**Kick-off: launch cable spool for OTDR testing**

Installers who test fibre links with an optical time-domain reflectometer cannot see the link's first connector, because it falls in the instrument's dead zone. We will sell them a spool of single-mode fibre to plug in between. It will also serve as a long line on the bench.

**Fibre and ends**
- 1 km of G.652.D fibre, 250 µm over its coat, bent no tighter than 70 mm radius in the pack. Leads: 30 mm.
- One end SC/UPC (IEC 61754-4), the other LC/UPC (IEC 61754-20). Each must reach 0.8 m from the spool.
- In an adapter each ferrule is pushed back about 0.5 mm. Contact force there: 7.8 to 11.8 N (SC), 5 to 6 N (LC).
- Total loss at most 1 dB at 1310 and 1550 nm; return loss at least 50 dB.

**Handling**
- It must fit a case pocket of 260 x 260 x 130 mm and weigh at most 0.7 kg.
- It may be laid on either face or stood on edge without loading a plug.
- A hand may press on its edge with 100 N, along the axis.
- A 10 N tug on a lead must not disturb the wound fibre.
- Plugs are freed and connected without tools. Dust protection comes off with 10 N or less.
- Use from -10 to +50 °C, storage down to -40 °C, indoors or in a van. It need not be watertight.

**Production**
- 20,000 a year.
- The fibre is wound on our existing winder: 25.4 mm spindle, and a dog with two 10 mm pins, opposite each other on a 70 mm circle, reaching 15 mm in past the spool's outer face.
- Factory cost at most EUR 25, fibre included. Nobody will repair these, so single pieces need not be replaceable.

Please come back with a layout, the main alternatives you rejected, and a verdict on each target.

## Design

**What the brief comes down to**

The spool has to keep 1 km of fibre quiet, let two short ends out, and protect two small plugs. The load cases are a 100 N hand on the edge, a 10 N tug on a lead, the contact springs, and cooling, which shrinks plastic much more than glass.

**1. Wind the fibre on its final package**

A flat closed case is the alternative. At about 0.5 m a turn, 1 km is some 2,000 turns, a loose bundle about 12 mm square, so the case could be thin. But the coil would have to be wound on a collapsing former and moved by hand, and the case needs a lid and latch. An open reel goes straight on the winder, and the fibre stays on it. The EUR 25 limit decides for the reel.

**2. Barrel: two turns to a metre of lead**

The barrel is 158 mm across, so one turn is 0.50 m and two turns store a 1 m lead. A barrel at the 70 mm bend limit would need two and a quarter turns and leave no margin.

After welding, the winding width is 94.6 mm. One layer holds 94.6 / 0.25 = 378 turns of 0.51 m, or 193 m. Six layers, 1.5 mm deep, hold the kilometre. The innermost fibre lies at about 80.5 mm radius.

**3. A soft bed, because glass does not shrink with the barrel**

From 20 to -10 °C an ABS barrel loses 79 x 30 x 0.00009 = 0.2 mm of radius; the glass loses almost none. On bare plastic the pack would slacken. A 2 mm PE foam pad lies between them, and winding sinks the pack about 0.25 mm into it on average.

**4. Flanges: ribs instead of thickness**

The hand presses about 37 mm outside the barrel. Each flange is a 2.2 mm web with 56 radial ribs, one ring rib and a 16 mm deep rim. On round rims the reel could roll, even off a bench, so each has 24 flats, 31 mm long, which hold it on a slope of up to 7°. At the barrel the ribs are 5 mm high and 1.8 mm wide, one to each 8.3 mm of circumference. That section has about 14 times the web's own stiffness. A plain plate as stiff would be 5.3 mm thick, would bring the spool to about 0.77 kg, and would cool far more slowly in the mould.

Two sectors of 18° stay free of ribs, each with a slot for the buried fibre end. The ribs beside them are 3 mm wide at the barrel.

**5. Two equal halves, two equal discs**

A one-piece reel needs mould slides between the flanges. They would have to draw back nearly 90 mm. I split the reel at mid-width instead. Each half carries a tongue on one side and a groove on the other, with pins and holes to match, so one mould makes both halves.

The buried end's lead needs a store that can be reached after winding. A separate end disc forms it: its lip overhangs the barrel by 6 mm and leaves a groove 1.6 mm wide for the 0.9 mm lead. The disc also carries the spindle bore, 25.8 mm at its narrowest, and two windows for the dog's pins.

All four mouldings are ABS, which is cheap and welds well by ultrasound. The three seams lie in the barrel's wall at 77 mm radius, so one ring horn welds them all, without screws.

**6. Where the tugs go**

The LC lead's sleeve ends in the flange slot, bedded in epoxy; only bare fibre runs under the pack. The SC lead's root and the last turns are taped to the far flange for good. The sleeve's share of a tug therefore reaches a flange before it reaches the pack.

**7. Where the plugs lie**

The SC plug is taped to the inside of the far flange. With its cap it reaches 114 mm radius, under the 117.5 mm rim. The LC plug lies on its side on the near flange's ribs, beside the disc. If the reel rested on the disc, this plug would clear the ground by only 0.2 mm, and a hand pressing the edge above it could tip the reel onto it. So both rims carry the reel, and stand 5 mm higher than the plug.

**8. SC plug: a grip that slides 2 mm**

The adapter's hooks hold an inner frame. A grip round it pushes the frame in; pulled, it slides back 2 mm, lifts the hooks with its ramps, then draws the frame out. Both are PBT-GF30, stiff enough for thin walls around standard spaces.

The ferrule spring has 0.55 mm wire, 3.05 mm mean diameter and 6 active coils: 70,000 x 0.55⁴ / (8 x 3.05³ x 6) = 4.7 N/mm. Mated, it is compressed 2 mm and gives 9.4 N. A turned brass rear housing carries it inside a 0.45 mm wall.

**9. LC plug: a latch that must bend**

The standard's 4.47 mm square leaves walls down to 0.6 mm, and the latch must bend by an estimated 2 to 3%. Glass-filled PBT would crack, so housing and back are acetal. A trigger on the back arches over the latch's tip, so that leads cannot snag under it. The spring gives 2.05 N/mm x 2.7 mm = 5.5 N mated.

**Making 20,000 a year**

- Reel halves and discs, 40,000 of each: injection moulded in two-plate moulds. A diaphragm in the hub feeds them evenly and is drilled out. Walls are drafted along the axis.
- Plug bodies: injection moulded with cores and slides; windows and slots open along the pull.
- Boots (TPE) and caps (LDPE): injection moulded.
- Rear housing: turned from bar, two flats milled, nickel plated.
- Springs: coiled in stainless steel, ends closed.
- Pad: die-cut strip, self-adhesive.
- Bought: fibre, flanged zirconia ferrules, lead tube, tapes, epoxy, labels.

**Assembly**

1. Weld the halves, then both discs.
2. Wrap the pad round the barrel.
3. Pass the fibre's start through the slot, store it behind the lip, and wind the pack.
4. Sleeve a metre of each end; tape one root and bed the other in epoxy.
5. Build each plug: ferrule, spring, rear part, boot, and on the SC the grip.
6. Feed in the leads, glue, cure, cleave and polish.
7. Measure loss and return loss, fit caps, coil the leads, tape down the plugs and apply the labels.

**Check against the brief**

| Target | Verdict |
|---|---|
| 1 km, pack radius 70 mm | Met: six layers, 80.5 mm |
| Lead radius 30 mm | About 80 mm in the coils; not shown for the dive into the slot, 8 mm down within about 25 mm: its radius must be worked out, and the slot and its rib-free sector lengthened if it is under 30 mm |
| SC and LC interfaces | Not shown: the drawn sizes and their tolerances must be checked against both standards |
| Reach 0.8 m | Met: 1 m leads, less about 0.1 m from root to rim |
| Contact force | Met at nominal size: 9.4 N and 5.5 N. But 0.01 mm on the LC spring's wire shifts its force by 10%, out of the window, so both springs must be ordered by their load at mated length |
| Loss, return loss | To be tested on every spool |
| 260 x 260 x 130 mm | Met: 235 mm across the flats, 237 mm across their corners, 127 mm wide |
| 0.7 kg | Met as drawn: about 0.67 kg (halves 230 g each, discs 65 g each, fibre 65 g, small parts) |
| Either face, or on edge | Met by estimate: both rims carry the reel and stand 5 mm higher than the taped LC plug. Under the hand a 6 mm deep rim would give about 3 mm, or 4 mm if ABS is a quarter softer at +50 °C; the 16 mm deep rim gives less. On edge the reel stands on its flats |
| 100 N on the edge | To be tested. Behind a 6 mm deep rim the ribs would see an estimated 35 MPa, about 0.8 of ABS's yield; at +50 °C ABS is about a quarter weaker, and they would yield. The 16 mm deep rim is (16 / 6)³ = 19 times as stiff. As a beam on springs it spreads the load over the fourth root of that, 2.1 times as many ribs: 35 / 2.1 = 17 MPa, about half of the warm yield of 33 MPa. Over a bare sector, where the slot cuts the web, the stress must still be worked out |
| 10 N tug | Not shown: the glass takes most of the pull, and 10 N on its 0.0123 mm² is 810 MPa, above the usual proof stress of 690 MPa. The leads need aramid yarn, anchored to the flanges by more than tape; then both roots are to be tested |
| No tools; caps 10 N | No tools: met. Caps: estimated 5 N and 4 N, to be tested |
| -10 to +50 °C, storage -40 °C | Both missed as drawn: at mid-width, where the drafted barrel is thinnest, the pack hardly sinks into the pad, so the 0.2 mm lost at -10 °C can already free it; at -40 °C the barrel shrinks 0.4 mm, more than the pad's average compression, so the pack may slacken. A softer pad must let it sink in 0.8 mm everywhere, nearly twice the shrinkage, because squeezed foam takes a set; which foam gives way that far at the winder's tension has to be found by trial, and its spring-back at -40 °C is to be tested |
| Spindle and dog | Met: 15 mm in past the rim, the dog's pins stand about 5 mm deep in the disc's windows |
| 20,000 a year | Not shown: the processes suit the number, but the output of winder, polishing and testing must be worked out |
| EUR 25 | Not costed; parts, moulds and labour must be added up before release. Served by the open reel, shared moulds, welds instead of screws, and bought ferrules |

Still open:
- The lead is bonded only to the ferrule's hub, so a pull above the contact force opens the optical joint, though the plug stays latched. The buyer must say whether it may; if not, the yarn must be tied to the plug's body.
- The LC trigger is 0.8 mm thick and bends by an estimated 2.5 to 2.8%.
- The SC frame's legs spring beside a line where the melt meets; both need cycling or assembly tests, and a thinner trigger or a moved gate if they fail.

The model that follows still has the firm pad and leads without yarn. Please hold back its release until both are changed.

design.py (build123d, millimetres) builds the pieces and their assembly, and ends with product, the parts list, where each made piece names the folder of its shop programs. Its other words: bodies: what moves as one, the first standing still; joins: how the copies of a body hold; joints: a tree, each at 0 in the pose drawn; after: joints that move first; flexible: thin and springy; stops: copies that meet at the end of a range; springs: their two ends; cables: drawn only; order: each copy with the way it comes from, and how far; show: about six seconds of the product at work; in_place: wound, tied or threaded where it sits; limbs: a latch, tab or flap that bends as part of its piece; yearly: how many are made in a year; spec: the ratings, loads, sizes and flows of such a product; tools: tool points with their payload.

FILE: design.py
"""OTDR launch spool: 1 km of bare single-mode fibre on a moulded reel, with an SC plug on the outer end and an LC plug on the buried end."""
from math import copysign, cos, degrees, radians, sin, tan

from build123d import *


DRAFT, CORE_DRAFT, BORE_DRAFT = 0.6, 1, 0.5
SLOPE, CORE_SLOPE, BORE_SLOPE = (tan(radians(angle)) for angle in (DRAFT, CORE_DRAFT, BORE_DRAFT))
BREAK, PLAY, FIT = 0.2, 0.2, 0.15  # a broken edge; play of what slides; play a side of what is only located
OVERTRAVEL = 0.3  # a barb goes so far past its catch before its piece seats
UP = (Align.CENTER, Align.CENTER, Align.MIN)

# Reel half: z runs outward from the weld seam
FLANGE_R, FLANGE_IN, FLANGE_OUT = 117.5, 47.5, 53.5
RIM_TOP, FLATS, CORNER_R = 63.5, 24, 118.6  # laid on either face, the reel rests on a rim; on edge it stands on flats, cut from a round a little wider than their corners
WALL, FLANGE_WEB = 2.5, 2.2
RIM_W, RIM_ROUND_IN, RIM_ROUND_OUT, RIM_ROUND_TOP = 3.2, 3.5, 2.5, 1
RIB_W, RIB_PITCH, BARE_ANGLE, RING_R = 1.4, 6, 9, 102
BARREL_R, BARREL_END = 79, 54.7
HAUNCH_R, ROOT_W, EDGE_ROOT_W = 92, 1.8, 3  # the ribs grow toward the barrel, most of all beside the bare sectors
SLOT_R, SLOT_W, SLOT_ANGLE = 81.3, 3.4, 12  # lets the fibre's buried end out
BORE_R, TUBE_R = 25.75 / 2, 15.5  # the discs slip on a 25.4 mm (1 inch) winder spindle
CLEAR_R = 13  # the halves' hubs stay clear of it
SOCKET_R, SOCKET_Z, SOCKET_DEPTH = 14.3, 26, 4
SEAM_R, TONGUE_W, TONGUE_H = 77, 1.2, 0.8  # all three seams lie in the barrel's wall, under one ring horn
MELT, MELT_W = 0.4, 0.6  # weld ridges are drawn as moulded, just touching; each seam closes by MELT under the horn
PIN_R, PIN_D, PIN_H, PINS, PIN_ANGLE = 24, 4, 2, 3, 30

# End disc, in the reel half's coordinates
LIP_R, LIP_UNDER, LIP_TOP = 85, 56.7, 58.3
BEAD_R, BEAD_W, BEAD_TOP = 75.5, 2, 59  # this bead centres the ring horn on the disc
FLOOR_R, FLOOR_Z, DISC_WALL = 67, 54, 2.2
SKIRT_Z, SKIRT_WALL = 46, 1.6
WINDOW_IN, WINDOW_OUT, WINDOW_ANGLE, WINDOW_ROUND = 18, 48, 54, 1.5
POCKET_WALL, POCKET_DEPTH = 1.6, 16
FIELD_R, FIELD_ANGLE, FIELD_DEPTH = 16.5, 116, 0.5

# Pad, fibre, labels and tapes
PAD_R, PAD_T, PAD_W, PAD_ANGLE = BARREL_R - FLANGE_IN * SLOPE / 2, 2, 2 * FLANGE_IN - MELT, 359  # its ends never overlap
PACK_R, PACK_T, LEAD_D = 82, 1.5, 0.9  # the winding tension sinks the pack a little into the pad
LABEL_W, LABEL_H, LABEL_AT = 70, 15, (6, -44)
STICKER, STICKER_R, STICKER_Z = 7, 30, 49
FILM, TAPE_W, LC_TAPE_W = 0.1, 12, 18
ROOT_ANGLE, ROOT_TAPE_R = 41, 87
ROOT_TAPE_L = 12  # on the pack

# SC plug, IEC 61754-4: z runs back from the grip's front face, the key is on +y, the latch windows on +x and -x
GRIP_W, GRIP_H, GRIP_L, GRIP_CORNER = 8.95, 7.35, 25, 0.6
FINGER_Z, FINGER_W, FINGER_H, GROOVES, GROOVE_Z, GROOVE_PITCH, GROOVE_DEPTH = 14, 9.5, 8.2, 6, 15.5, 1.3, 0.25
KEY_W, KEY_H, KEY_Z, KEY_L = 1.7, 0.9, 5, 7
LATCH_W, RAMP_W = 4.1, 5.5  # room for the adapter's latch arms and for their wider heads
CREST_X, CREST_Z = 4.1, 1.9  # the ramps lift the hooks no further than they need
BAR_X, BAR_BEVEL = 3.75, 0.7  # the front bar is as low as its wall still fills
CHANNEL_X, CHANNEL_Z = 3.7, 13
SLIT_W, SLIT_END = 0.6, 18.5  # glass-filled walls spring over the lugs only as slit tongues
STROKE = 2  # of the grip and of the ferrule
FRAME_W, FRAME_H, FRAME_L, FRAME_CORNER, SPLIT_W, SPLIT_Z = 5.8, 5.5, 22, 1.1, 3, 9.7
NOSE_D, NOSE_DEPTH, NOSE_GAP, CROSS_HOLE = 4.9, 5.4, 2.5, 2.9
RIDGE_Z, SHOULDER_Z, RIDGE_X, NECK_X = 4.4, 5.4, 3.4, 2.75
LUG_Z, LUG_END, LUG_X = 7.8, 10.4, 3.55
FERRULE_D, FERRULE_L, FERRULE_TIP, GLASS_D = 2.499, 10.5, -2, 0.126
HUB_Z, HUB_D, HUB_L, HUB_BORE = 6.2, 4.1, 3.5, 4.3
STEM_D, STEM_L, LEAD_HOLE = 2.3, 3, 1
LEAD_SLIP = LEAD_D + PLAY  # the lead slides in the boots when a ferrule retreats
KEYWAY_W, KEYWAY_Y = 1, 1.6
SC_SPRING = {"wire": 0.55, "outer": 3.6, "active_coils": 6, "free_length": 9, "fitted_length": 7.5}  # 9 N mated
SPRING_Z = HUB_Z + HUB_L
SPRING_END = SPRING_Z + SC_SPRING["fitted_length"]
CAN_Z, CAN_D, CAN_SEAT, CAN_BORE, PASSAGE_D = SPRING_Z + STROKE, 4.7, 4.75, 3.8, 1.5
BARB_Z, BARB_END, BARB_D, BARB_FLATS, BARB_RAMP = 18.8, 20.4, 5.6, 3.4, 1.1
TAIL_NECK, TAIL_D, TAIL_Z, TAIL_END, TAIL_RAMP = 2.7, 3.3, 23.4, 26.5, 1
BOOT_D, BOOT_SHOULDER, BOOT_WAIST, BOOT_TIP, BOOT_END = 5.6, 29, 3.6, 2.4, 37
SC_CAP = {"head": 6.4, "head_l": 2, "end": -6.5, "sleeve": 4.5, "bore": 2.42, "land": 3, "mouth": NOSE_DEPTH}  # pulls off at 5 N

# LC plug, IEC 61754-20: z runs back from the housing's front face, the latch is on +y
LC_SIDE, LC_ROUND, LC_L = 4.47, 0.4, 20.5
LC_NOSE_D, LC_NOSE_DEPTH, LC_CROSS_HOLE = 3.1, 3.1, 2
LC_FERRULE_D, LC_FERRULE_L, LC_FERRULE_TIP = 1.249, 6.4, -1.8
LC_CATCH_Z, LC_EARS_W, LC_EARS_L, LC_EARS_RAMP = 8.6, 4.3, 3, 1.6
LEVER_W, LEVER_ROOT_T, LEVER_T, LEVER_Z, LEVER_ROOT, LEVER_END, LEVER_GAP = 2.3, 0.9, 0.7, 0.8, 2, 14.5, 0.5
LEVER_ANGLE, EARS_ANGLE, FINGER_ANGLE, FINGER_T, LEVER_PRESS = 7, 16, 23, 0.9, 12
LEVER_Y = LC_SIDE / 2 + LEVER_GAP
TRIGGER_W, TRIGGER_T, TRIGGER_R, TRIGGER_Y, TRIGGER_Z, TRIGGER_PRESS = 3, 0.8, 2, 8.5, 13.7, 18
LC_FLANGE_Z, LC_FLANGE_L, LC_HEX, LC_BORE, LC_STEM_D, LC_STROKE = 3.7, 2, 2.35, 3, 1.8, 1.2
LC_SPRING = {"wire": 0.4, "outer": 2.7, "active_coils": 9, "free_length": 9.2, "fitted_length": 7}  # 5.5 N mated
LC_SPRING_Z = LC_FLANGE_Z + LC_FLANGE_L
LC_SPRING_END = LC_SPRING_Z + LC_SPRING["fitted_length"]
LC_BARB_END, LC_BARB_D, LC_BARB_W, LC_PRONG_W, LC_SPLIT_W, LC_SPLIT_END = 14, 3.9, 1.2, 2, 1.2, 18.3
LC_BACK_END, LC_TAIL_NECK, LC_TAIL_D, LC_TAIL_Z, LC_TAIL_END = 24.5, 2.6, 3, 26, 28.5
LC_BOOT_TIP, LC_BOOT_END = 2.3, 38
LC_CAP = {"head": 4.4, "head_l": 4, "end": -6, "sleeve": 2.95, "bore": 1.17, "land": 1.8, "mouth": LC_NOSE_DEPTH}  # pulls off at 4 N

# Where the plugs are taped
SC_AT, SC_TILT, SC_TAPE_Z = (87, 64.5), 23, 11
LC_ANGLE, LC_AHEAD, LC_TAPE_Z = 176, 24, 12.5
LC_HEIGHT = 56.1  # of its axis, as it lies on its side on the ribs, below the disc's bead
GROOVE_Y, DIVE_ANGLE, DIVE_SLANT, SLOT_SLANT = -(BARREL_END + LIP_UNDER) / 2, 148, 18, 22  # the LC lead's way behind the lip


def polar(radius, angle):
    return radius * cos(radians(angle)), radius * sin(radians(angle))


def corners(sketch, *points):
    """The sketch's vertices nearest to the points."""
    return [sketch.vertices().sort_by_distance((*point, 0))[0] for point in points]


def sector(inner, outer, angle, middle):
    """A piece of a ring, centred on the direction `middle`."""
    with BuildSketch(mode=Mode.PRIVATE) as fan:
        Circle(outer)
        Circle(inner, mode=Mode.SUBTRACT)
        Polygon((0, 0), *[polar(2 * outer, middle + k * angle / 2) for k in (-1, 0, 1)], align=None, mode=Mode.INTERSECT)
    return fan.sketch


def octagon(width, height, corner, crown=0):
    """The points of a rectangle with bevelled corners; top and bottom fall away from their middles by `crown`."""
    x, y = width / 2, height / 2
    ridge = [(0, y)] if crown else []
    upper = [(x, y - corner), (x - corner, y - crown), *ridge, (corner - x, y - crown), (-x, y - corner)]
    return upper + [(-u, -v) for u, v in upper]


def turned(*profile):
    """A round piece from its (diameter, z) corners."""
    with BuildPart(mode=Mode.PRIVATE) as piece:
        with BuildSketch(Plane.XZ):
            Polygon(*[(d / 2, z) for d, z in profile], align=None)
        revolve(axis=Axis.Z)
    return piece.part


def weld_ridge(radius, z):
    """The points of an energy director that hangs from a face at z."""
    return [(radius - MELT_W / 2, z), (radius, z - MELT), (radius + MELT_W / 2, z)]


def fibre_slot(side):
    with BuildPart(mode=Mode.PRIVATE) as slot:
        with BuildSketch(Plane.XY.offset(FLANGE_IN)):
            SlotArc(Edge.make_circle(SLOT_R, start_angle=side - SLOT_ANGLE / 2, end_angle=side + SLOT_ANGLE / 2), SLOT_W)
        extrude(amount=FLANGE_WEB)
    return slot.part


def rim_flats():
    """What the flats take off a flange's edge; they are drafted both ways from the mould's parting line."""
    depth = RIM_TOP - FLANGE_IN
    with BuildPart(mode=Mode.PRIVATE) as waste:
        with BuildSketch(Plane.XY.offset(FLANGE_IN - 1)):
            Circle(FLANGE_R + 5)
        extrude(amount=depth + 2)
        with BuildSketch(Plane.XY.offset(FLANGE_IN + RIM_ROUND_IN)):
            RegularPolygon(FLANGE_R, FLATS, major_radius=False, rotation=180 / FLATS)
        extrude(amount=depth, both=True, taper=DRAFT, mode=Mode.SUBTRACT)
    return waste.part


def rib_plan(root_w):
    """A radial rib's footprint, from inside the barrel's wall into the rim."""
    side = [(BARREL_R - 0.5, root_w / 2), (RING_R, RIB_W / 2), (FLANGE_R - RIM_W + 0.5, RIB_W / 2)]
    return [(r, -y) for r, y in side] + side[::-1]


def make_reel_half():
    web_top, rim_r = FLANGE_IN + FLANGE_WEB, FLANGE_R - RIM_W
    waist_r, rib_h = BARREL_R - FLANGE_IN * SLOPE, FLANGE_OUT - web_top
    socket_floor, ribbed, face = SOCKET_Z - SOCKET_DEPTH, 180 - 2 * BARE_ANGLE, MELT / 2
    with BuildPart() as half:
        # Flange, half barrel, middle web and hub
        with BuildSketch(Plane.XZ) as section:
            Polygon((CLEAR_R, face), (waist_r, face), (BARREL_R, FLANGE_IN), (CORNER_R, FLANGE_IN),
                    (CORNER_R - (RIM_TOP - FLANGE_IN) * SLOPE, RIM_TOP),
                    (rim_r + (RIM_TOP - web_top) * SLOPE, RIM_TOP), (rim_r, web_top), (BARREL_R + rib_h * SLOPE, web_top),
                    (BARREL_R, BARREL_END), (BARREL_R - WALL, BARREL_END), (BARREL_R - WALL - (BARREL_END - WALL) * CORE_SLOPE, WALL),
                    (TUBE_R + SOCKET_Z * SLOPE, WALL), (TUBE_R, SOCKET_Z), (SOCKET_R + SOCKET_DEPTH * CORE_SLOPE, SOCKET_Z),
                    (SOCKET_R, socket_floor), (CLEAR_R + socket_floor * SLOPE, socket_floor), align=None)
            fillet(corners(section, (CORNER_R, FLANGE_IN)), RIM_ROUND_IN)
            fillet(corners(section, (CORNER_R, RIM_TOP)), RIM_ROUND_OUT)
            fillet(corners(section, (rim_r, RIM_TOP)), RIM_ROUND_TOP)
            fillet(corners(section, (TUBE_R, WALL), (waist_r - WALL, WALL)), WALL / 2)
        revolve(axis=Axis.Z)
        add(rim_flats(), mode=Mode.SUBTRACT)
        # Radial ribs and the ring rib leave a bare sector at each side, with a slot for the fibre
        for side in (0, 180):
            with BuildSketch(Plane.XY.offset(web_top)):
                for count, root_w in ((ribbed // RIB_PITCH + 1, ROOT_W), (2, EDGE_ROOT_W)):
                    with PolarLocations(0, count, side + BARE_ANGLE, ribbed, endpoint=True):
                        Polygon(*rib_plan(root_w), align=None)
            extrude(amount=BARREL_END - web_top, taper=DRAFT)
            with BuildSketch(Plane.XZ.rotated((0, 0, side + BARE_ANGLE))):
                with Locations((RING_R, web_top + rib_h / 2)):
                    Trapezoid(RIB_W, rib_h, 90 - DRAFT)
            revolve(axis=Axis.Z, revolution_arc=ribbed)
            add(fibre_slot(side), mode=Mode.SUBTRACT)
        # The ribs fall from the barrel's end, and rise a little again to brace the rim
        with BuildSketch(Plane.XZ):
            Polygon((BARREL_R, BARREL_END), (HAUNCH_R, FLANGE_OUT), (rim_r - 2, FLANGE_OUT), (rim_r - 0.8, BARREL_END), align=None)
        revolve(axis=Axis.Z, mode=Mode.SUBTRACT)
        # Tongue and pins meet the groove and holes of the same piece turned over; the tongue carries the weld ridge
        with BuildSketch(Plane.XZ.rotated((0, 0, 2))):
            with Locations((SEAM_R, face - TONGUE_H / 2)):
                Trapezoid(TONGUE_W, TONGUE_H, 80, rotation=180)
            Polygon(*weld_ridge(SEAM_R, face - TONGUE_H), align=None)
        revolve(axis=Axis.Z, revolution_arc=176)
        with BuildSketch(Plane.XZ.rotated((0, 0, 181))):
            with Locations((SEAM_R, face + TONGUE_H / 2)):
                Trapezoid(TONGUE_W + 2 * FIT, TONGUE_H, 80)
        revolve(axis=Axis.Z, revolution_arc=178, mode=Mode.SUBTRACT)
        with BuildSketch(Plane.XY.offset(face)):
            with PolarLocations(PIN_R, PINS, PIN_ANGLE):
                Circle(PIN_D / 2)
        extrude(amount=-PIN_H - face, taper=2)
        with PolarLocations(PIN_R, PINS, -PIN_ANGLE):
            Cylinder(PIN_D / 2 + FIT, WALL, align=UP, mode=Mode.SUBTRACT)
    return half.part


def make_end_disc():
    under, skirt_r = FLOOR_Z - DISC_WALL, BARREL_R - WALL - FIT
    shoulder, tube_end = BARREL_END + MELT, SOCKET_Z + MELT + PLAY
    spigot_z, spigot_r = tube_end - SOCKET_DEPTH, SOCKET_R - PLAY / 2
    skirt_in, skirt_draft = skirt_r - SKIRT_WALL, (BARREL_END - SKIRT_Z) * CORE_SLOPE
    with BuildPart() as disc:
        # Bore tube, dish, skirt, and the lip behind which the fibre's buried end is stored
        with BuildSketch(Plane.XZ) as section:
            Polygon((BORE_R, FLOOR_Z), (BORE_R + (FLOOR_Z - spigot_z) * SLOPE, spigot_z), (spigot_r, spigot_z),
                    (spigot_r + SOCKET_DEPTH * CORE_SLOPE, tube_end), (TUBE_R - (under - tube_end) * CORE_SLOPE, tube_end), (TUBE_R, under),
                    (FLOOR_R + 0.5, under), (BEAD_R - BEAD_W, LIP_UNDER - 0.5), (skirt_in, LIP_UNDER - 0.5), (skirt_in + skirt_draft, SKIRT_Z),
                    (skirt_r - skirt_draft, SKIRT_Z), (skirt_r, shoulder), *weld_ridge(SEAM_R, shoulder),
                    (BARREL_R, shoulder), (BARREL_R, LIP_UNDER),
                    (LIP_R, LIP_UNDER), (LIP_R, LIP_TOP), (BEAD_R, LIP_TOP), (BEAD_R, BEAD_TOP), (BEAD_R - BEAD_W, BEAD_TOP),
                    (FLOOR_R, FLOOR_Z), align=None)
            fillet(corners(section, (FLOOR_R, FLOOR_Z), (FLOOR_R + 0.5, under)), 3)
            fillet(corners(section, (BORE_R, FLOOR_Z), (BEAD_R - BEAD_W, BEAD_TOP)), 1)
            chamfer(corners(section, (LIP_R, LIP_UNDER), (LIP_R, LIP_TOP)), 2 * BREAK)
        revolve(axis=Axis.Z)
        # Two walled windows take the winder's drive dog
        for side in (0, 180):
            with BuildSketch(Plane.XY.offset(under)) as pocket:
                add(sector(TUBE_R - 1, WINDOW_OUT, WINDOW_ANGLE, side))
                fillet(pocket.vertices().filter_by(lambda v: abs(v.X) > WINDOW_IN), WINDOW_ROUND)
                offset(amount=POCKET_WALL)
                Circle(TUBE_R - 1, mode=Mode.SUBTRACT)
            extrude(amount=-POCKET_DEPTH, taper=DRAFT)
            for inner, depth in ((TUBE_R + 0.5, -POCKET_DEPTH), (WINDOW_IN, DISC_WALL)):
                with BuildSketch(Plane.XY.offset(under)) as window:
                    add(sector(inner, WINDOW_OUT, WINDOW_ANGLE, side))
                    fillet(window.vertices(), WINDOW_ROUND)
                extrude(amount=depth, taper=-CORE_DRAFT, mode=Mode.SUBTRACT)
        # Sunk field for the maker's mark
        with BuildSketch(Plane.XY.offset(FLOOR_Z - FIELD_DEPTH)):
            add(sector(FIELD_R, FLOOR_R, FIELD_ANGLE, 90))
        extrude(amount=2 * FIELD_DEPTH, mode=Mode.SUBTRACT)
    return disc.part


def make_pad():
    with BuildPart() as pad:
        with BuildSketch(Plane.XZ):
            with Locations((PAD_R + PAD_T / 2, 0)):
                Rectangle(PAD_T, PAD_W)
        revolve(axis=Axis.Z, revolution_arc=PAD_ANGLE)
    return pad.part


def make_fibre_pack():
    with BuildPart() as pack:
        Cylinder(PACK_R, 2 * FLANGE_IN)
        Hole(PACK_R - PACK_T)
    return pack.part


def paper(width, height):
    with BuildPart() as label:
        with BuildSketch():
            RectangleRounded(width, height, 0.5)
        extrude(amount=FILM)
    return label.part


def make_label():
    return paper(LABEL_W, LABEL_H)


def make_sticker():
    return paper(STICKER, STICKER)


def tape(width, *path):
    """A strip of film across a plug; its sticky side follows the path."""
    with BuildPart() as strip:
        with BuildSketch():
            with BuildLine():
                Polyline(*path)
                offset(amount=FILM, side=Side.LEFT)
            make_face()
        extrude(amount=width, dir=(0, 0, 1))
    return strip.part


def make_sc_tape():
    x, y, c = FINGER_W / 2, FINGER_H / 2, GRIP_CORNER
    return tape(TAPE_W, (-x, 12), (-x, 7.5), (x - c, y + 0.5), (x, y - c), (x, c - y), (x - c, -y), (-x, -8), (-x, -12))


def make_lc_tape():
    half, floor, lip = LC_SIDE / 2, LC_HEIGHT - FLANGE_IN - FLANGE_WEB, LC_HEIGHT - LIP_TOP
    return tape(LC_TAPE_W, (lip, -11.5), (lip, -3), (-half, -half), (-half, half), (-TRIGGER_W / 2, TRIGGER_Y), (floor, 11), (floor, 20))


def make_root_tape():
    # It stays on: it ties the SC lead's root and the pack's last turns to the flange
    over, beside, arc = PACK_R + LEAD_D, FLANGE_IN - LEAD_D, degrees(TAPE_W / PACK_R)
    with BuildPart() as strip:
        with BuildSketch(Plane.XZ.rotated((0, 0, -arc / 2))):
            with BuildLine():
                Polyline((PACK_R, FLANGE_IN - ROOT_TAPE_L), (PACK_R, beside), (over, beside), (over, FLANGE_IN), (ROOT_TAPE_R, FLANGE_IN))
                offset(amount=FILM, side=Side.RIGHT)
            make_face()
        revolve(axis=Axis.Z, revolution_arc=arc)
    return strip.part


def make_root_glue():
    # It beds the LC lead's root in the slot, clear of the edges; only bare fibre runs on under the pack
    return fibre_slot(180)


def ferrule(diameter, tip, length):
    """Zirconia, with a bevelled nose and a funnel that leads the glass in."""
    end, bevel = tip + length, diameter / 5
    return turned((GLASS_D, tip), (diameter - bevel, tip), (diameter, tip + bevel), (diameter, end - bevel / 2),
                  (diameter - bevel, end), (diameter / 2, end), (GLASS_D, end - 1))


def coil(wire, outer, fitted_length, **_):
    with BuildPart() as spring:
        Cylinder(outer / 2, fitted_length, align=UP)
        Hole(outer / 2 - wire)
    return spring.part


def dust_cap(tip, head, head_l, end, sleeve, bore, land, mouth):
    """Its mouth seats on the nose's floor, 1 mm before its bore's end could touch the tip; three short flats grip the ferrule and vent it."""
    with BuildPart() as cap:
        with BuildSketch(Plane.XY.offset(end + head_l / 2)):
            Circle(head / 2)
        extrude(amount=head_l / 2, both=True, taper=DRAFT)
        ends = cap.edges().filter_by(GeomType.CIRCLE).sort_by(Axis.Z)
        fillet([ends[0], ends[-1]], 0.7)
        with BuildSketch(Plane.XY.offset(end + head_l / 2)):
            Circle(sleeve / 2)
        extrude(amount=mouth - end - head_l / 2, taper=DRAFT)
        with BuildSketch(Plane.XY.offset(tip - 1)):
            Circle((bore + PLAY) / 2)
            RegularPolygon(bore / 2, 3, major_radius=False, mode=Mode.INTERSECT)
        extrude(amount=land + 1, mode=Mode.SUBTRACT)
        add(turned((0, tip + land - BREAK), (bore, tip + land - BREAK), (bore + PLAY, tip + land), (bore + 2 * PLAY, mouth), (0, mouth)),
            mode=Mode.SUBTRACT)
    return cap.part

def grip_core():
    """The room in which the frame slides; its corners keep the frame's legs shut, and a channel on each side leads the lugs in."""
    with BuildPart(mode=Mode.PRIVATE) as core:
        with BuildSketch():
            Polygon(*octagon(FRAME_W + PLAY, FRAME_H + PLAY, FRAME_CORNER + PLAY / 2), align=None)
        extrude(amount=GRIP_L, taper=-DRAFT)
        with BuildSketch(Plane.XZ):
            Polygon((0, LUG_END), (FRAME_W / 2, LUG_END), (CHANNEL_X, CHANNEL_Z), (CHANNEL_X + (GRIP_L - CHANNEL_Z) * SLOPE, GRIP_L),
                    (0, GRIP_L), align=None)
            mirror(about=Plane.YZ)
        extrude(amount=LATCH_W / 2, both=True)
    return core.part

def make_sc_grip():
    x, crown, bar_end = GRIP_W / 2, GRIP_W / 2 * SLOPE, RIDGE_Z - STROKE
    with BuildPart() as grip:
        for z, width, height in ((0, GRIP_W, GRIP_H), (FINGER_Z - 1, GRIP_W, GRIP_H), (FINGER_Z, FINGER_W, FINGER_H), (GRIP_L, FINGER_W, FINGER_H)):
            with BuildSketch(Plane.XY.offset(z)):
                Polygon(*octagon(width, height, GRIP_CORNER, crown), align=None)
        loft(ruled=True)
        # Finger grooves on all four sides
        with BuildSketch(*[Plane.XY.offset(GROOVE_Z + k * GROOVE_PITCH) for k in range(GROOVES)]):
            Circle(GRIP_W)
            Polygon(*octagon(FINGER_W - 2 * GROOVE_DEPTH, FINGER_H - 2 * GROOVE_DEPTH, GRIP_CORNER - GROOVE_DEPTH, crown), align=None, mode=Mode.SUBTRACT)
        extrude(amount=GROOVE_PITCH / 2, dir=(0, 0, 1), mode=Mode.SUBTRACT)
        with BuildSketch(Plane.XZ):
            with Locations((0, KEY_Z + KEY_L / 2)):
                SlotOverall(KEY_L, KEY_W, rotation=90)
        extrude(amount=-GRIP_H / 2 - KEY_H)
        add(grip_core(), mode=Mode.SUBTRACT)
        # Ramps lift the adapter's hooks, on the way in and when the grip is pulled
        with BuildSketch(Plane.XZ):
            Polygon((RIDGE_X, 0), (x, 0), (x, LUG_Z), (NECK_X, LUG_Z), (NECK_X, SHOULDER_Z),
                    (CREST_X, SHOULDER_Z - STROKE), (CREST_X, CREST_Z), align=None)
            mirror(about=Plane.YZ)
        extrude(amount=RAMP_W / 2, both=True, mode=Mode.SUBTRACT)
        # Windows for the frame's ridge and lug, behind a low front bar whose bevel lets the hooks pass
        with BuildSketch(Plane.XZ):
            Polygon((BAR_X, 0), (x, 0), (x, LUG_END), (NECK_X, LUG_END), (NECK_X, bar_end),
                    (RIDGE_X, bar_end), (BAR_X, bar_end - BAR_BEVEL), align=None)
            mirror(about=Plane.YZ)
        extrude(amount=LATCH_W / 2, both=True, mode=Mode.SUBTRACT)
        # Slits free the tongues that spring over the lugs
        with Locations((0, 0, LUG_END)), GridLocations(0, LATCH_W - SLIT_W, 1, 2):
            Box(FINGER_W, SLIT_W, SLIT_END - LUG_END, align=UP, mode=Mode.SUBTRACT)
    return grip.part


def nose_core(diameter, depth, hole, wall_end):
    """The room for the adapter's sleeve, and the ferrule's hole in the cross wall."""
    return turned((0, 0), (diameter, 0), (diameter - 2 * depth * BORE_SLOPE, depth), (hole, depth), (hole, wall_end), (0, wall_end))


def split(width, root, mouth):
    """A drafted slit right through along y, round at its root."""
    centre = root + copysign(width / 2, mouth - root)
    with BuildPart(mode=Mode.PRIVATE) as slit:
        with BuildSketch(Plane.XZ):
            flare = width / 2 + abs(mouth - centre) * SLOPE
            with BuildLine():
                Polyline((-width / 2, centre), (-flare, mouth), (flare, mouth), (width / 2, centre))
                ThreePointArc((width / 2, centre), (0, root), (-width / 2, centre))
            make_face()
        extrude(amount=GRIP_H / 2, both=True)
    return slit.part


def sc_cores():
    """The frame's two rooms: the nose, and the keyed, split bore for hub and rear housing."""
    shoulder, key, key_end = CAN_Z - OVERTRAVEL, (KEYWAY_W - PLAY) / 2, SPLIT_Z - 0.5
    with BuildPart(mode=Mode.PRIVATE) as nose:
        add(nose_core(NOSE_D, NOSE_DEPTH, CROSS_HOLE, HUB_Z))
        # Inside the grip, the nose is open where its wall would be too thin to fill
        with BuildSketch():
            Rectangle(NOSE_GAP, GRIP_H)
        extrude(amount=NOSE_DEPTH, taper=DRAFT)
    with BuildPart(mode=Mode.PRIVATE) as rear:
        with BuildSketch(Plane.XY.offset(HUB_Z)):
            Circle(HUB_BORE / 2)
        extrude(amount=shoulder - HUB_Z, taper=-DRAFT)
        # The key's tapered end finds the hub's keyway
        with BuildSketch(Plane.XZ.offset(-KEYWAY_Y - PLAY / 2)):
            Polygon((0, HUB_Z), (key, HUB_Z), (key, key_end - 0.5), (key / 3, key_end), (0, key_end), align=None)
            mirror(about=Plane.YZ)
        extrude(amount=-1, mode=Mode.SUBTRACT)
        with BuildSketch(Plane.XY.offset(shoulder)):
            Circle(CAN_SEAT / 2)
        extrude(amount=FRAME_L - shoulder, taper=-BORE_DRAFT)
        add(split(SPLIT_W, SPLIT_Z, FRAME_L))
    return nose.part, rear.part


def make_sc_frame():
    x = FRAME_W / 2
    with BuildPart() as frame:
        with BuildSketch():
            Polygon(*octagon(FRAME_W, FRAME_H, FRAME_CORNER), align=None)
        extrude(amount=FRAME_L, taper=-DRAFT)
        # The adapter's hooks drop into the neck behind the ridges; the lugs snap into the grip
        with BuildSketch(Plane.XZ):
            Polygon((NECK_X, RIDGE_Z), (RIDGE_X, RIDGE_Z), (RIDGE_X, SHOULDER_Z), (NECK_X, SHOULDER_Z), align=None)
            Polygon((NECK_X, LUG_Z), (x, LUG_Z), (LUG_X, LUG_END - 0.8), (LUG_X, LUG_END), (NECK_X, LUG_END), align=None)
            mirror(about=Plane.YZ)
        extrude(amount=(LATCH_W - PLAY) / 2, both=True)
        with Locations((x + NECK_X, 0, SHOULDER_Z), (-x - NECK_X, 0, SHOULDER_Z)):
            Box(FRAME_W, GRIP_H, LUG_Z - SHOULDER_Z, align=UP, mode=Mode.SUBTRACT)
        add(sc_cores(), mode=Mode.SUBTRACT)
        # Windows for the rear housing's barbs
        with Locations((0, 0, BARB_Z - OVERTRAVEL)):
            Box(GRIP_W, BARB_FLATS + PLAY, BARB_END - BARB_Z + OVERTRAVEL, align=UP, mode=Mode.SUBTRACT)
    return frame.part


def make_sc_ferrule():
    return ferrule(FERRULE_D, FERRULE_TIP, FERRULE_L)


def make_sc_hub():
    # The ferrule comes pressed home on the floor of its seat
    end, seat_end = SPRING_Z + STEM_L, FERRULE_TIP + FERRULE_L
    with BuildPart() as hub:
        add(turned((FERRULE_D, HUB_Z), (HUB_D - 2 * BREAK, HUB_Z), (HUB_D, HUB_Z + BREAK), (HUB_D, SPRING_Z), (STEM_D, SPRING_Z),
                   (STEM_D, end - BREAK), (STEM_D - 2 * BREAK, end), (LEAD_HOLE, end), (LEAD_HOLE, seat_end), (FERRULE_D, seat_end)))
        with Locations((0, KEYWAY_Y, HUB_Z)):
            Box(KEYWAY_W, HUB_D, HUB_L, align=(Align.CENTER, Align.MIN, Align.MIN), mode=Mode.SUBTRACT)
    return hub.part


def make_sc_spring():
    return coil(**SC_SPRING)


def make_sc_rear_housing():
    with BuildPart() as housing:
        add(turned((CAN_BORE, CAN_Z), (CAN_D - BREAK, CAN_Z), (CAN_D, CAN_Z + BREAK), (CAN_D, BARB_Z), (BARB_D, BARB_Z + BARB_RAMP),
                   (BARB_D, BARB_END), (TAIL_NECK, BARB_END), (TAIL_NECK, TAIL_Z), (TAIL_D, TAIL_Z), (TAIL_D, TAIL_END - TAIL_RAMP),
                   (TAIL_NECK, TAIL_END), (PASSAGE_D, TAIL_END), (PASSAGE_D, SPRING_END), (CAN_BORE, SPRING_END)))
        # Two flats leave two barbs, which also keep it from turning
        with Locations((0, BARB_FLATS, BARB_Z), (0, -BARB_FLATS, BARB_Z)):
            Box(GRIP_W, BARB_FLATS, BARB_END - BARB_Z, align=UP, mode=Mode.SUBTRACT)
    return housing.part


def make_sc_boot():
    # The bead in its mouth snaps behind the rear housing's tail
    waist_z = BOOT_SHOULDER + 1.5
    return turned((TAIL_D, FRAME_L), (BOOT_D, FRAME_L), (BOOT_D - 0.3, BOOT_SHOULDER), (BOOT_WAIST, waist_z), (BOOT_TIP, BOOT_END),
                  (LEAD_SLIP, BOOT_END), (PASSAGE_D, waist_z), (TAIL_D - 0.1, TAIL_END + 1), (TAIL_D, TAIL_Z), (TAIL_NECK, TAIL_Z),
                  (TAIL_NECK, FRAME_L + 0.5))


def make_sc_cap():
    return dust_cap(FERRULE_TIP, **SC_CAP)


def lc_bore(z):
    """The diameter of the housing's drafted bore."""
    return LC_BORE + 2 * (z - LC_SPRING_Z) * BORE_SLOPE


def lc_cores():
    """The housing's two rooms: the nose, and the hexagon seat with the bore behind it."""
    with BuildPart(mode=Mode.PRIVATE) as rear:
        with BuildSketch(Plane.XY.offset(LC_FLANGE_Z)):
            RegularPolygon((LC_HEX + PLAY) / 2, 6, major_radius=False)
        extrude(amount=LC_FLANGE_L)
        with BuildSketch(Plane.XY.offset(LC_SPRING_Z)):
            Circle(LC_BORE / 2)
        extrude(amount=LC_L - LC_SPRING_Z, taper=-BORE_DRAFT)
    return nose_core(LC_NOSE_D, LC_NOSE_DEPTH, LC_CROSS_HOLE, LC_FLANGE_Z), rear.part


def make_lc_housing():
    top, ears_z = LC_SIDE / 2, LC_CATCH_Z - LC_EARS_L
    ears = LEVER_Y + (ears_z - LEVER_ROOT) * tan(radians(LEVER_ANGLE))
    crest, catch = (ears + run * tan(radians(EARS_ANGLE)) for run in (LC_EARS_RAMP, LC_EARS_L))
    pad = catch + (LEVER_END - LC_CATCH_Z) * tan(radians(FINGER_ANGLE))
    with BuildPart() as housing:
        with BuildSketch():
            RectangleRounded(LC_SIDE, LC_SIDE, LC_ROUND)
        extrude(amount=LC_L)
        chamfer(housing.faces().sort_by(Axis.Z)[0].edges(), BREAK)
        # The latch lever tapers from a rounded root, so that it bends evenly; its ears are ramps, and catch in the adapter
        with BuildSketch(Plane.YZ) as lever:
            Polygon((top, LEVER_Z), (LEVER_Y + LEVER_ROOT_T / 2, LEVER_Z + BREAK), (LEVER_Y + LEVER_ROOT_T, LEVER_ROOT),
                    (ears + (LEVER_ROOT_T + LEVER_T) / 2, ears_z), (catch + LEVER_T, LC_CATCH_Z), (pad + FINGER_T, LEVER_END),
                    (pad, LEVER_END), (catch, LC_CATCH_Z), (ears, ears_z), (LEVER_Y, LEVER_ROOT), (top, LEVER_ROOT), align=None)
            fillet(corners(lever, (LEVER_Y, LEVER_ROOT)), LEVER_GAP - 0.1)
        extrude(amount=LEVER_W / 2, both=True)
        with BuildSketch(Plane.YZ):
            Polygon((ears, ears_z), (ears + BREAK, ears_z), (crest + LEVER_T, ears_z + LC_EARS_RAMP),
                    (catch + LEVER_T, LC_CATCH_Z), (catch, LC_CATCH_Z), align=None)
        extrude(amount=LC_EARS_W / 2, both=True)
        add(lc_cores(), mode=Mode.SUBTRACT)
        # Windows for the back's barbs; the tube is closed all round before and behind them
        with Locations((0, 0, LC_SPRING_END - OVERTRAVEL)):
            Box(LC_SIDE, LC_BARB_W + PLAY, LC_BARB_END - LC_SPRING_END + OVERTRAVEL, align=UP, mode=Mode.SUBTRACT)
    return housing.part


def make_lc_ferrule():
    return ferrule(LC_FERRULE_D, LC_FERRULE_TIP, LC_FERRULE_L)


def make_lc_flange():
    # The end of its stem meets the back and stops the ferrule's travel
    with BuildPart() as flange:
        with BuildSketch(Plane.XY.offset(LC_FLANGE_Z)):
            RegularPolygon(LC_HEX / 2, 6, major_radius=False)
        extrude(amount=LC_FLANGE_L)
        with Locations((0, 0, LC_NOSE_DEPTH)):
            Cylinder(LC_STEM_D / 2, LC_SPRING_END - LC_STROKE - LC_NOSE_DEPTH, align=UP)
            Cylinder(LC_FERRULE_D / 2, LC_FERRULE_TIP + LC_FERRULE_L - LC_NOSE_DEPTH, align=UP, mode=Mode.SUBTRACT)
            Hole(LEAD_HOLE / 2)
    return flange.part


def make_lc_spring():
    return coil(**LC_SPRING)


def lc_back_cores():
    """The slit between the back's prongs, and the passage in which the lead slides when the ferrule retreats."""
    slit, start = split(LC_SPLIT_W, LC_SPLIT_END, LC_SPRING_END), LC_SPLIT_END - LC_SPLIT_W
    passage = turned((0, start), (LEAD_SLIP, start), (LEAD_SLIP + 2 * (LC_TAIL_END - start) * SLOPE, LC_TAIL_END), (0, LC_TAIL_END))
    return slit, passage - slit


def make_lc_back():
    top, collar, under, inside = LC_SIDE / 2, LC_L + OVERTRAVEL, TRIGGER_Y - TRIGGER_T, LC_BACK_END - TRIGGER_T
    nose, neck = (lc_bore(z) - PLAY / 2 for z in (LC_SPRING_END, collar))
    with BuildPart() as back:
        # Two barbs, on prongs that spring inward
        add(turned((0, LC_SPRING_END), (nose, LC_SPRING_END), (LC_BARB_D, LC_BARB_END - 0.3), (LC_BARB_D, LC_BARB_END), (0, LC_BARB_END)))
        Box(LC_SIDE, LC_BARB_W, LC_L, align=UP, mode=Mode.INTERSECT)
        # Behind the prongs the shank fills the housing's mouth, which takes side loads
        add(turned((0, LC_SPRING_END), (nose - BREAK, LC_SPRING_END), (nose, LC_SPRING_END + BREAK), (neck, collar), (neck, LC_BACK_END),
                   (LC_TAIL_NECK, LC_BACK_END), (LC_TAIL_NECK, LC_TAIL_Z), (LC_TAIL_D, LC_TAIL_Z), (LC_TAIL_D, LC_TAIL_END - TAIL_RAMP),
                   (LC_TAIL_NECK, LC_TAIL_END), (0, LC_TAIL_END)))
        with Locations((0, 0, LC_SPRING_END)), GridLocations(0, 2 * LC_PRONG_W, 1, 2):
            Box(LC_SIDE, LC_PRONG_W, LC_SPLIT_END - LC_SPLIT_W - LC_SPRING_END, align=UP, mode=Mode.SUBTRACT)
        with BuildSketch(Plane.XY.offset(collar)):
            RectangleRounded(LC_SIDE, LC_SIDE, LC_ROUND)
        extrude(amount=LC_BACK_END - collar)
        # The trigger arches over the lever's tip: a finger presses it clear of the port, and leads can't snag
        with BuildSketch(Plane.YZ) as trigger:
            Polygon((0, collar), (top, collar), (top, inside), (under, inside), (under, TRIGGER_Z), (TRIGGER_Y, TRIGGER_Z),
                    (TRIGGER_Y, LC_BACK_END), (0, LC_BACK_END), align=None)
            fillet(corners(trigger, (under, inside)), TRIGGER_R - TRIGGER_T)
            fillet(corners(trigger, (TRIGGER_Y, LC_BACK_END)), TRIGGER_R)
            fillet(corners(trigger, (top, inside)), TRIGGER_T)
        extrude(amount=TRIGGER_W / 2, both=True)
        add(lc_back_cores(), mode=Mode.SUBTRACT)
    return back.part


def make_lc_boot():
    # The bead in its mouth snaps behind the back's tail
    return turned((LC_TAIL_D, LC_BACK_END), (LC_SIDE, LC_BACK_END), (LC_SIDE - 0.2, LC_TAIL_END + 1), (LC_BOOT_TIP, LC_BOOT_END),
                  (LEAD_SLIP, LC_BOOT_END), (LC_TAIL_NECK, LC_TAIL_END + 0.5), (LC_TAIL_D - 0.1, LC_TAIL_END - TAIL_RAMP),
                  (LC_TAIL_D, LC_TAIL_Z), (LC_TAIL_NECK, LC_TAIL_Z), (LC_TAIL_NECK, LC_BACK_END + 0.5))


def make_lc_cap():
    return dust_cap(LC_FERRULE_TIP, **LC_CAP)


def on_reel(radius, angle, y):
    x, z = polar(radius, angle)
    return Vector(x, y, FLANGE_R + z)


def clockwise(angle):
    return Vector(sin(radians(angle)), 0, -cos(radians(angle)))


def along(seat, z):
    return list(seat.origin + seat.z_dir * z)


# The SC plug lies against the far flange, the LC plug on the near flange's ribs, beside the disc's lip.
# The LC lies on its side, its latch toward the rim, so that the reel can rest on either face
NEAR = Location((0, 0, FLANGE_R), (90, 0, 0))
FAR = Location((0, 0, FLANGE_R), (-90, 0, 0))
SC = Plane((SC_AT[0], FLANGE_IN - FINGER_W / 2, FLANGE_R + SC_AT[1]), (0, -1, 0), -clockwise(90 - SC_TILT))
LC = Plane(on_reel(LIP_R + LC_SIDE / 2, LC_ANGLE, -LC_HEIGHT) - clockwise(LC_ANGLE) * LC_AHEAD, (0, 1, 0), clockwise(LC_ANGLE))
POCKET_SIDE = NEAR * Rot(Z=-WINDOW_ANGLE / 2) * Pos(Z=FLOOR_Z - DISC_WALL) * Rot(X=-90 - CORE_DRAFT)

if __name__ == "__main__":
    half, disc, sc, lc = make_reel_half(), make_end_disc(), SC.location, LC.location
    assembly = Compound(children=[
        NEAR * half,  # Reel half-1
        FAR * half,  # Reel half-2
        NEAR * disc,  # End disc-1
        FAR * Rot(Z=180) * disc,  # End disc-2
        NEAR * Rot(Z=-90) * make_pad(),  # Pad-1
        NEAR * make_fibre_pack(),  # Fibre pack-1
        FAR * Rot(Z=-ROOT_ANGLE) * make_root_tape(),  # Root tape-1
        NEAR * make_root_glue(),  # Root glue-1
        NEAR * Pos(*LABEL_AT, FLOOR_Z) * make_label(),  # Label-1
        POCKET_SIDE * Pos(STICKER_R, FLOOR_Z - DISC_WALL - STICKER_Z) * make_sticker(),  # Sticker-1
        sc * make_sc_grip(),  # SC grip-1
        sc * make_sc_frame(),  # SC frame-1
        sc * make_sc_hub(),  # SC hub-1
        sc * make_sc_ferrule(),  # SC ferrule-1
        sc * Pos(Z=SPRING_Z) * make_sc_spring(),  # SC spring-1
        sc * make_sc_rear_housing(),  # SC rear housing-1
        sc * make_sc_boot(),  # SC boot-1
        sc * make_sc_cap(),  # SC cap-1
        sc * Pos(Z=SC_TAPE_Z) * make_sc_tape(),  # SC tape-1
        lc * make_lc_housing(),  # LC housing-1
        lc * make_lc_flange(),  # LC flange-1
        lc * make_lc_ferrule(),  # LC ferrule-1
        lc * Pos(Z=LC_SPRING_Z) * make_lc_spring(),  # LC spring-1
        lc * make_lc_back(),  # LC back-1
        lc * make_lc_boot(),  # LC boot-1
        lc * make_lc_cap(),  # LC cap-1
        lc * Pos(Z=LC_TAPE_Z) * make_lc_tape(),  # LC tape-1
    ])

# Each lead is a metre long. The SC lead lies round the pack and ends under the root tape; the LC lead runs behind the disc's lip to the root glue
SC_TURNS = [(on_reel(PACK_R + LEAD_D / 2 + max(2 - k, 0), a, FLANGE_IN - max(4.5 - k / 3.5, LEAD_D / 2)), -clockwise(a))
            for k, a in enumerate([*range(90, 750, 30), ROOT_ANGLE + 2])]
LC_TURNS = [(on_reel(LIP_R, DIVE_ANGLE, GROOVE_Y), clockwise(DIVE_ANGLE - DIVE_SLANT)),
            *[(on_reel(BARREL_R + LEAD_D * (1.7 - k / 20), a, GROOVE_Y), clockwise(a)) for k, a in enumerate(range(103, -540, -30))],
            (on_reel(SLOT_R, 180 - SLOT_ANGLE / 2, -FLANGE_IN), (clockwise(180 - SLOT_ANGLE / 2) + Vector(0, tan(radians(SLOT_SLANT)), 0)).normalized())]
SC_BACK, SC_FRONT, LC_BACK, LC_FRONT, OUT = list(SC.z_dir), list(-SC.z_dir), list(LC.z_dir), list(-LC.z_dir), [0, -1, 0]
NAVY, BLACK, BLUE, WHITE = "#12162e plastic", "#24252b plastic", "#1668d0 plastic", "#eeeeea plastic"
SC_TIP, LC_TIP = "SC/UPC zirconia ferrule 2.499 with keyed flange", "LC/UPC zirconia ferrule 1.249 with hexagon flange"

def lead(plug, seat, ferrule_end, boot_end, turns):
    """An end of the pack's own fibre, in its sleeve."""
    # The bare glass runs on through the ferrule, held by epoxy and polished flush
    in_plug = [[f"{plug} tip", along(seat, ferrule_end), list(seat.z_dir)], [f"{plug} plug", along(seat, boot_end), list(seat.z_dir)]]
    return {"d": LEAD_D, "finish": WHITE, "through": in_plug + [["reel", list(at), list(way)] for at, way in turns]}


def slide(name, on, moves, seat, axis, travel, **more):
    return {"name": name, "type": "slide", "on": on, "moves": moves, "at": along(seat, 0), "axis": axis, "range": [0, travel], **more}


def put(copy, way, travel):
    return {"put": [copy], "from": way, "travel": travel}


product = {
    "name": "OTDR launch spool, 1 km, SC/UPC to LC/UPC",
    "yearly": 20000,

    "pieces": {
        "Reel half": {"folder": "reel_half", "material": "ABS", "finish": NAVY},
        "End disc": {"folder": "end_disc", "material": "ABS", "finish": BLACK},
        "Pad": {"folder": "pad", "material": "foam", "finish": "grey foam"},
        "Fibre pack": {"bought": "single-mode optical fibre G.652.D 9/125/250, 1 km", "material": "glass", "finish": "silver", "flexible": True, "grams": 65},
        "Root tape": {"bought": "clear adhesive tape 12 wide, a patch", "material": "PET", "finish": "clear", "flexible": True, "grams": 0.03},
        "Root glue": {"bought": "clear epoxy resin, a dab", "material": "epoxy resin", "finish": "clear", "grams": 0.2},
        "Label": {"bought": "self-adhesive paper label 70 x 15", "material": "card", "finish": "white paint", "grams": 0.1},
        "Sticker": {"bought": "self-adhesive inspection sticker 7 x 7", "material": "card", "finish": "white paint", "grams": 0.01},
        "SC grip": {"folder": "sc_grip", "material": "PBT-GF30", "finish": BLUE},
        "SC frame": {"folder": "sc_frame", "material": "PBT-GF30", "finish": WHITE},
        "SC hub": {"bought": SC_TIP, "material": "brass", "finish": "nickel", "grams": 0.35},
        "SC ferrule": {"bought": SC_TIP, "material": "ceramic", "finish": WHITE, "grams": 0.3},
        "SC spring": {"folder": "sc_spring", "material": "stainless steel 304", "finish": "stainless steel"},
        "SC rear housing": {"folder": "sc_rear_housing", "material": "brass C360", "finish": "nickel"},
        "SC boot": {"folder": "sc_boot", "material": "TPE", "finish": BLUE},
        "SC cap": {"folder": "sc_cap", "material": "LDPE", "finish": WHITE},
        "SC tape": {"bought": "clear adhesive tape 12 wide", "material": "PET", "finish": "clear", "flexible": True, "grams": 0.05},
        "LC housing": {"folder": "lc_housing", "material": "acetal (POM)", "finish": BLUE},
        "LC flange": {"bought": LC_TIP, "material": "brass", "finish": "nickel", "grams": 0.15},
        "LC ferrule": {"bought": LC_TIP, "material": "ceramic", "finish": WHITE, "grams": 0.05},
        "LC spring": {"folder": "lc_spring", "material": "stainless steel 304", "finish": "stainless steel"},
        "LC back": {"folder": "lc_back", "material": "acetal (POM)", "finish": BLUE},
        "LC boot": {"folder": "lc_boot", "material": "TPE", "finish": WHITE},
        "LC cap": {"folder": "lc_cap", "material": "LDPE", "finish": WHITE},
        "LC tape": {"bought": "clear adhesive tape 18 wide", "material": "PET", "finish": "clear", "flexible": True, "grams": 0.08},
    },
    "bodies": {"reel": ["Reel half-1"],
               "SC tape": ["SC tape-1"], "SC grip": ["SC grip-1"], "SC plug": ["SC frame-1", "SC rear housing-1", "SC boot-1", "SC spring-1"],
               "SC tip": ["SC hub-1", "SC ferrule-1"], "SC cap": ["SC cap-1"],
               "LC tape": ["LC tape-1"], "LC plug": ["LC housing-1", "LC back-1", "LC boot-1", "LC spring-1"],
               "LC tip": ["LC flange-1", "LC ferrule-1"], "LC cap": ["LC cap-1"]},
    "joins": [["Reel half-1", "Reel half-2", "weld"], ["End disc-1", "Reel half-1", "weld"], ["End disc-2", "Reel half-2", "weld"],
              ["Pad-1", "Reel half-1", "glue"], ["Pad-1", "Reel half-2", "glue"],
              ["Fibre pack-1", "Pad-1", "linked"],  # wound under tension, which the root tape and the root glue keep
              ["Root tape-1", "Reel half-2", "glue"], ["Root tape-1", "Fibre pack-1", "glue"],
              ["Root glue-1", "Reel half-1", "glue"], ["Root glue-1", "Fibre pack-1", "glue"],
              ["Label-1", "End disc-1", "glue"], ["Sticker-1", "End disc-1", "glue"],
              ["SC ferrule-1", "SC hub-1", "press"], ["SC rear housing-1", "SC frame-1", "snap"], ["SC boot-1", "SC rear housing-1", "snap"],
              ["SC grip-1", "SC frame-1", "snap"],  # snapped on, the grip still slides by its stroke
              ["LC back-1", "LC housing-1", "snap"], ["LC boot-1", "LC back-1", "snap"]],
    "joints": [slide("SC peel", "reel", "SC tape", SC, OUT, 45, loose=True),
               slide("SC lift", "reel", "SC grip", SC, OUT, 20, loose=True, after={"SC peel": 45}),
               slide("SC release", "SC grip", "SC plug", SC, SC_FRONT, STROKE, holds_by="hand"),
               slide("SC mate", "SC plug", "SC tip", SC, SC_BACK, STROKE),
               slide("SC uncap", "SC tip", "SC cap", SC, SC_FRONT, 16, loose=True, holds_by=["SC cap-1", "SC ferrule-1"]),
               slide("LC peel", "reel", "LC tape", LC, OUT, 45, loose=True),
               slide("LC lift", "reel", "LC plug", LC, OUT, 20, loose=True, after={"LC peel": 45}),
               slide("LC mate", "LC plug", "LC tip", LC, LC_BACK, LC_STROKE),
               slide("LC uncap", "LC tip", "LC cap", LC, LC_FRONT, 16, loose=True, holds_by=["LC cap-1", "LC ferrule-1"])],
    "limbs": [{"name": "LC latch", "of": "LC housing-1", "box": [[-LC_SIDE, LEVER_Y - 0.1, LEVER_ROOT + LEVER_GAP], [LC_SIDE, 2 * LC_SIDE, LEVER_END + 1]],
               "at": list(LC.from_local_coords((0, LEVER_Y + LEVER_T / 2, LEVER_ROOT))), "axis": list(LC.x_dir), "range": [0, LEVER_PRESS]},
              {"name": "LC trigger", "of": "LC back-1", "box": [[-LC_SIDE, LC_SIDE / 2 + TRIGGER_T, TRIGGER_Z - 1], [LC_SIDE, 2 * LC_SIDE, LC_BACK_END + 1]],
               "at": list(LC.from_local_coords((0, LC_SIDE / 2 + TRIGGER_T, LC_BACK_END - TRIGGER_T / 2))), "axis": list(-LC.x_dir),
               "range": [0, TRIGGER_PRESS], "after": {"LC latch": LEVER_PRESS}}],
    "stops": [{"joint": "SC release", "at": 0, "between": ["SC frame-1", "SC grip-1"]},
              {"joint": "SC release", "at": STROKE, "between": ["SC frame-1", "SC grip-1"]},
              {"joint": "SC mate", "at": 0, "between": ["SC hub-1", "SC frame-1"]},
              {"joint": "SC mate", "at": STROKE, "between": ["SC hub-1", "SC rear housing-1"]},
              {"joint": "LC mate", "at": 0, "between": ["LC flange-1", "LC housing-1"]},
              {"joint": "LC mate", "at": LC_STROKE, "between": ["LC flange-1", "LC back-1"]}],
    "springs": [{"copy": "SC spring-1", "from": ["SC plug", along(SC, SPRING_END)], "to": ["SC tip", along(SC, SPRING_Z)]},
                {"copy": "LC spring-1", "from": ["LC plug", along(LC, LC_SPRING_END)], "to": ["LC tip", along(LC, LC_SPRING_Z)]}],
    "cables": [lead("SC", SC, FERRULE_TIP + FERRULE_L, BOOT_END, SC_TURNS), lead("LC", LC, LC_FERRULE_TIP + LC_FERRULE_L, LC_BOOT_END, LC_TURNS)],
    # Each sleeved lead goes through its boot into the closed plug, and is glued and polished before it is capped
    "order": [{"put": ["Reel half-1"]}, put("Reel half-2", [0, 1, 0], 20), put("End disc-1", OUT, 40), put("End disc-2", [0, 1, 0], 40),
              {"put": ["Pad-1"], "in_place": "wound"}, {"put": ["Fibre pack-1"], "in_place": "wound"},
              put("Root tape-1", [1, -1, 1], 20), {"put": ["Root glue-1"], "in_place": "poured"},
              {"group": "SC", "steps": [{"put": ["SC frame-1"]}, {"put": ["SC hub-1", "SC ferrule-1"], "from": SC_BACK, "travel": 30},
                                        put("SC spring-1", SC_BACK, 20), put("SC rear housing-1", SC_BACK, 15), put("SC boot-1", SC_BACK, 10),
                                        put("SC grip-1", SC_FRONT, 30), put("SC cap-1", SC_FRONT, 10)]},
              put("@SC", OUT, 20), put("SC tape-1", OUT, 20),
              {"group": "LC", "steps": [{"put": ["LC housing-1"]}, {"put": ["LC flange-1", "LC ferrule-1"], "from": LC_BACK, "travel": 25},
                                        put("LC spring-1", LC_BACK, 20), put("LC back-1", LC_BACK, 10), put("LC boot-1", LC_BACK, 10),
                                        put("LC cap-1", LC_FRONT, 10)]},
              put("@LC", OUT, 20), put("LC tape-1", OUT, 20), put("Label-1", OUT, 10),
              {"put": ["Sticker-1"], "path": [[1, 0, 2], [0, -15, 0]]}],
    "show": [{"move": {"SC peel": 45, "LC peel": 45}, "seconds": 1},
             {"move": {"SC lift": 20, "LC lift": 20}, "seconds": 1},
             {"move": {"SC uncap": 16, "LC uncap": 16}, "seconds": 1},
             {"move": {"SC mate": STROKE, "LC mate": LC_STROKE}, "seconds": 1},
             {"move": {"SC mate": 0, "LC mate": 0, "SC release": STROKE, "LC trigger": TRIGGER_PRESS, "LC latch": LEVER_PRESS}, "seconds": 1},
             {"move": {"SC release": 0, "LC trigger": 0, "LC latch": 0, "SC uncap": 0, "LC uncap": 0}, "seconds": 1}],
    "spec": {"size": [2 * FLANGE_R, None, 2 * FLANGE_R], "grams": 670, "watts": 0,
             "loads": [{"on": "Reel half-1", "newtons": 100, "way": [0, 1, 0], "at": [0, -RIM_TOP, 2 * FLANGE_R - RIM_W / 2]}],  # a hand on the rim
             "mates": [["SC grip-1", "SC plug"], ["LC housing-1", "LC plug"], ["End disc-1", "spindle 25.4"]],
             "swap": {"pull": SC_BACK, "grip": "SC grip-1", "release": "SC release", "tools": False}},  # the LC comes out too, latch pressed
}
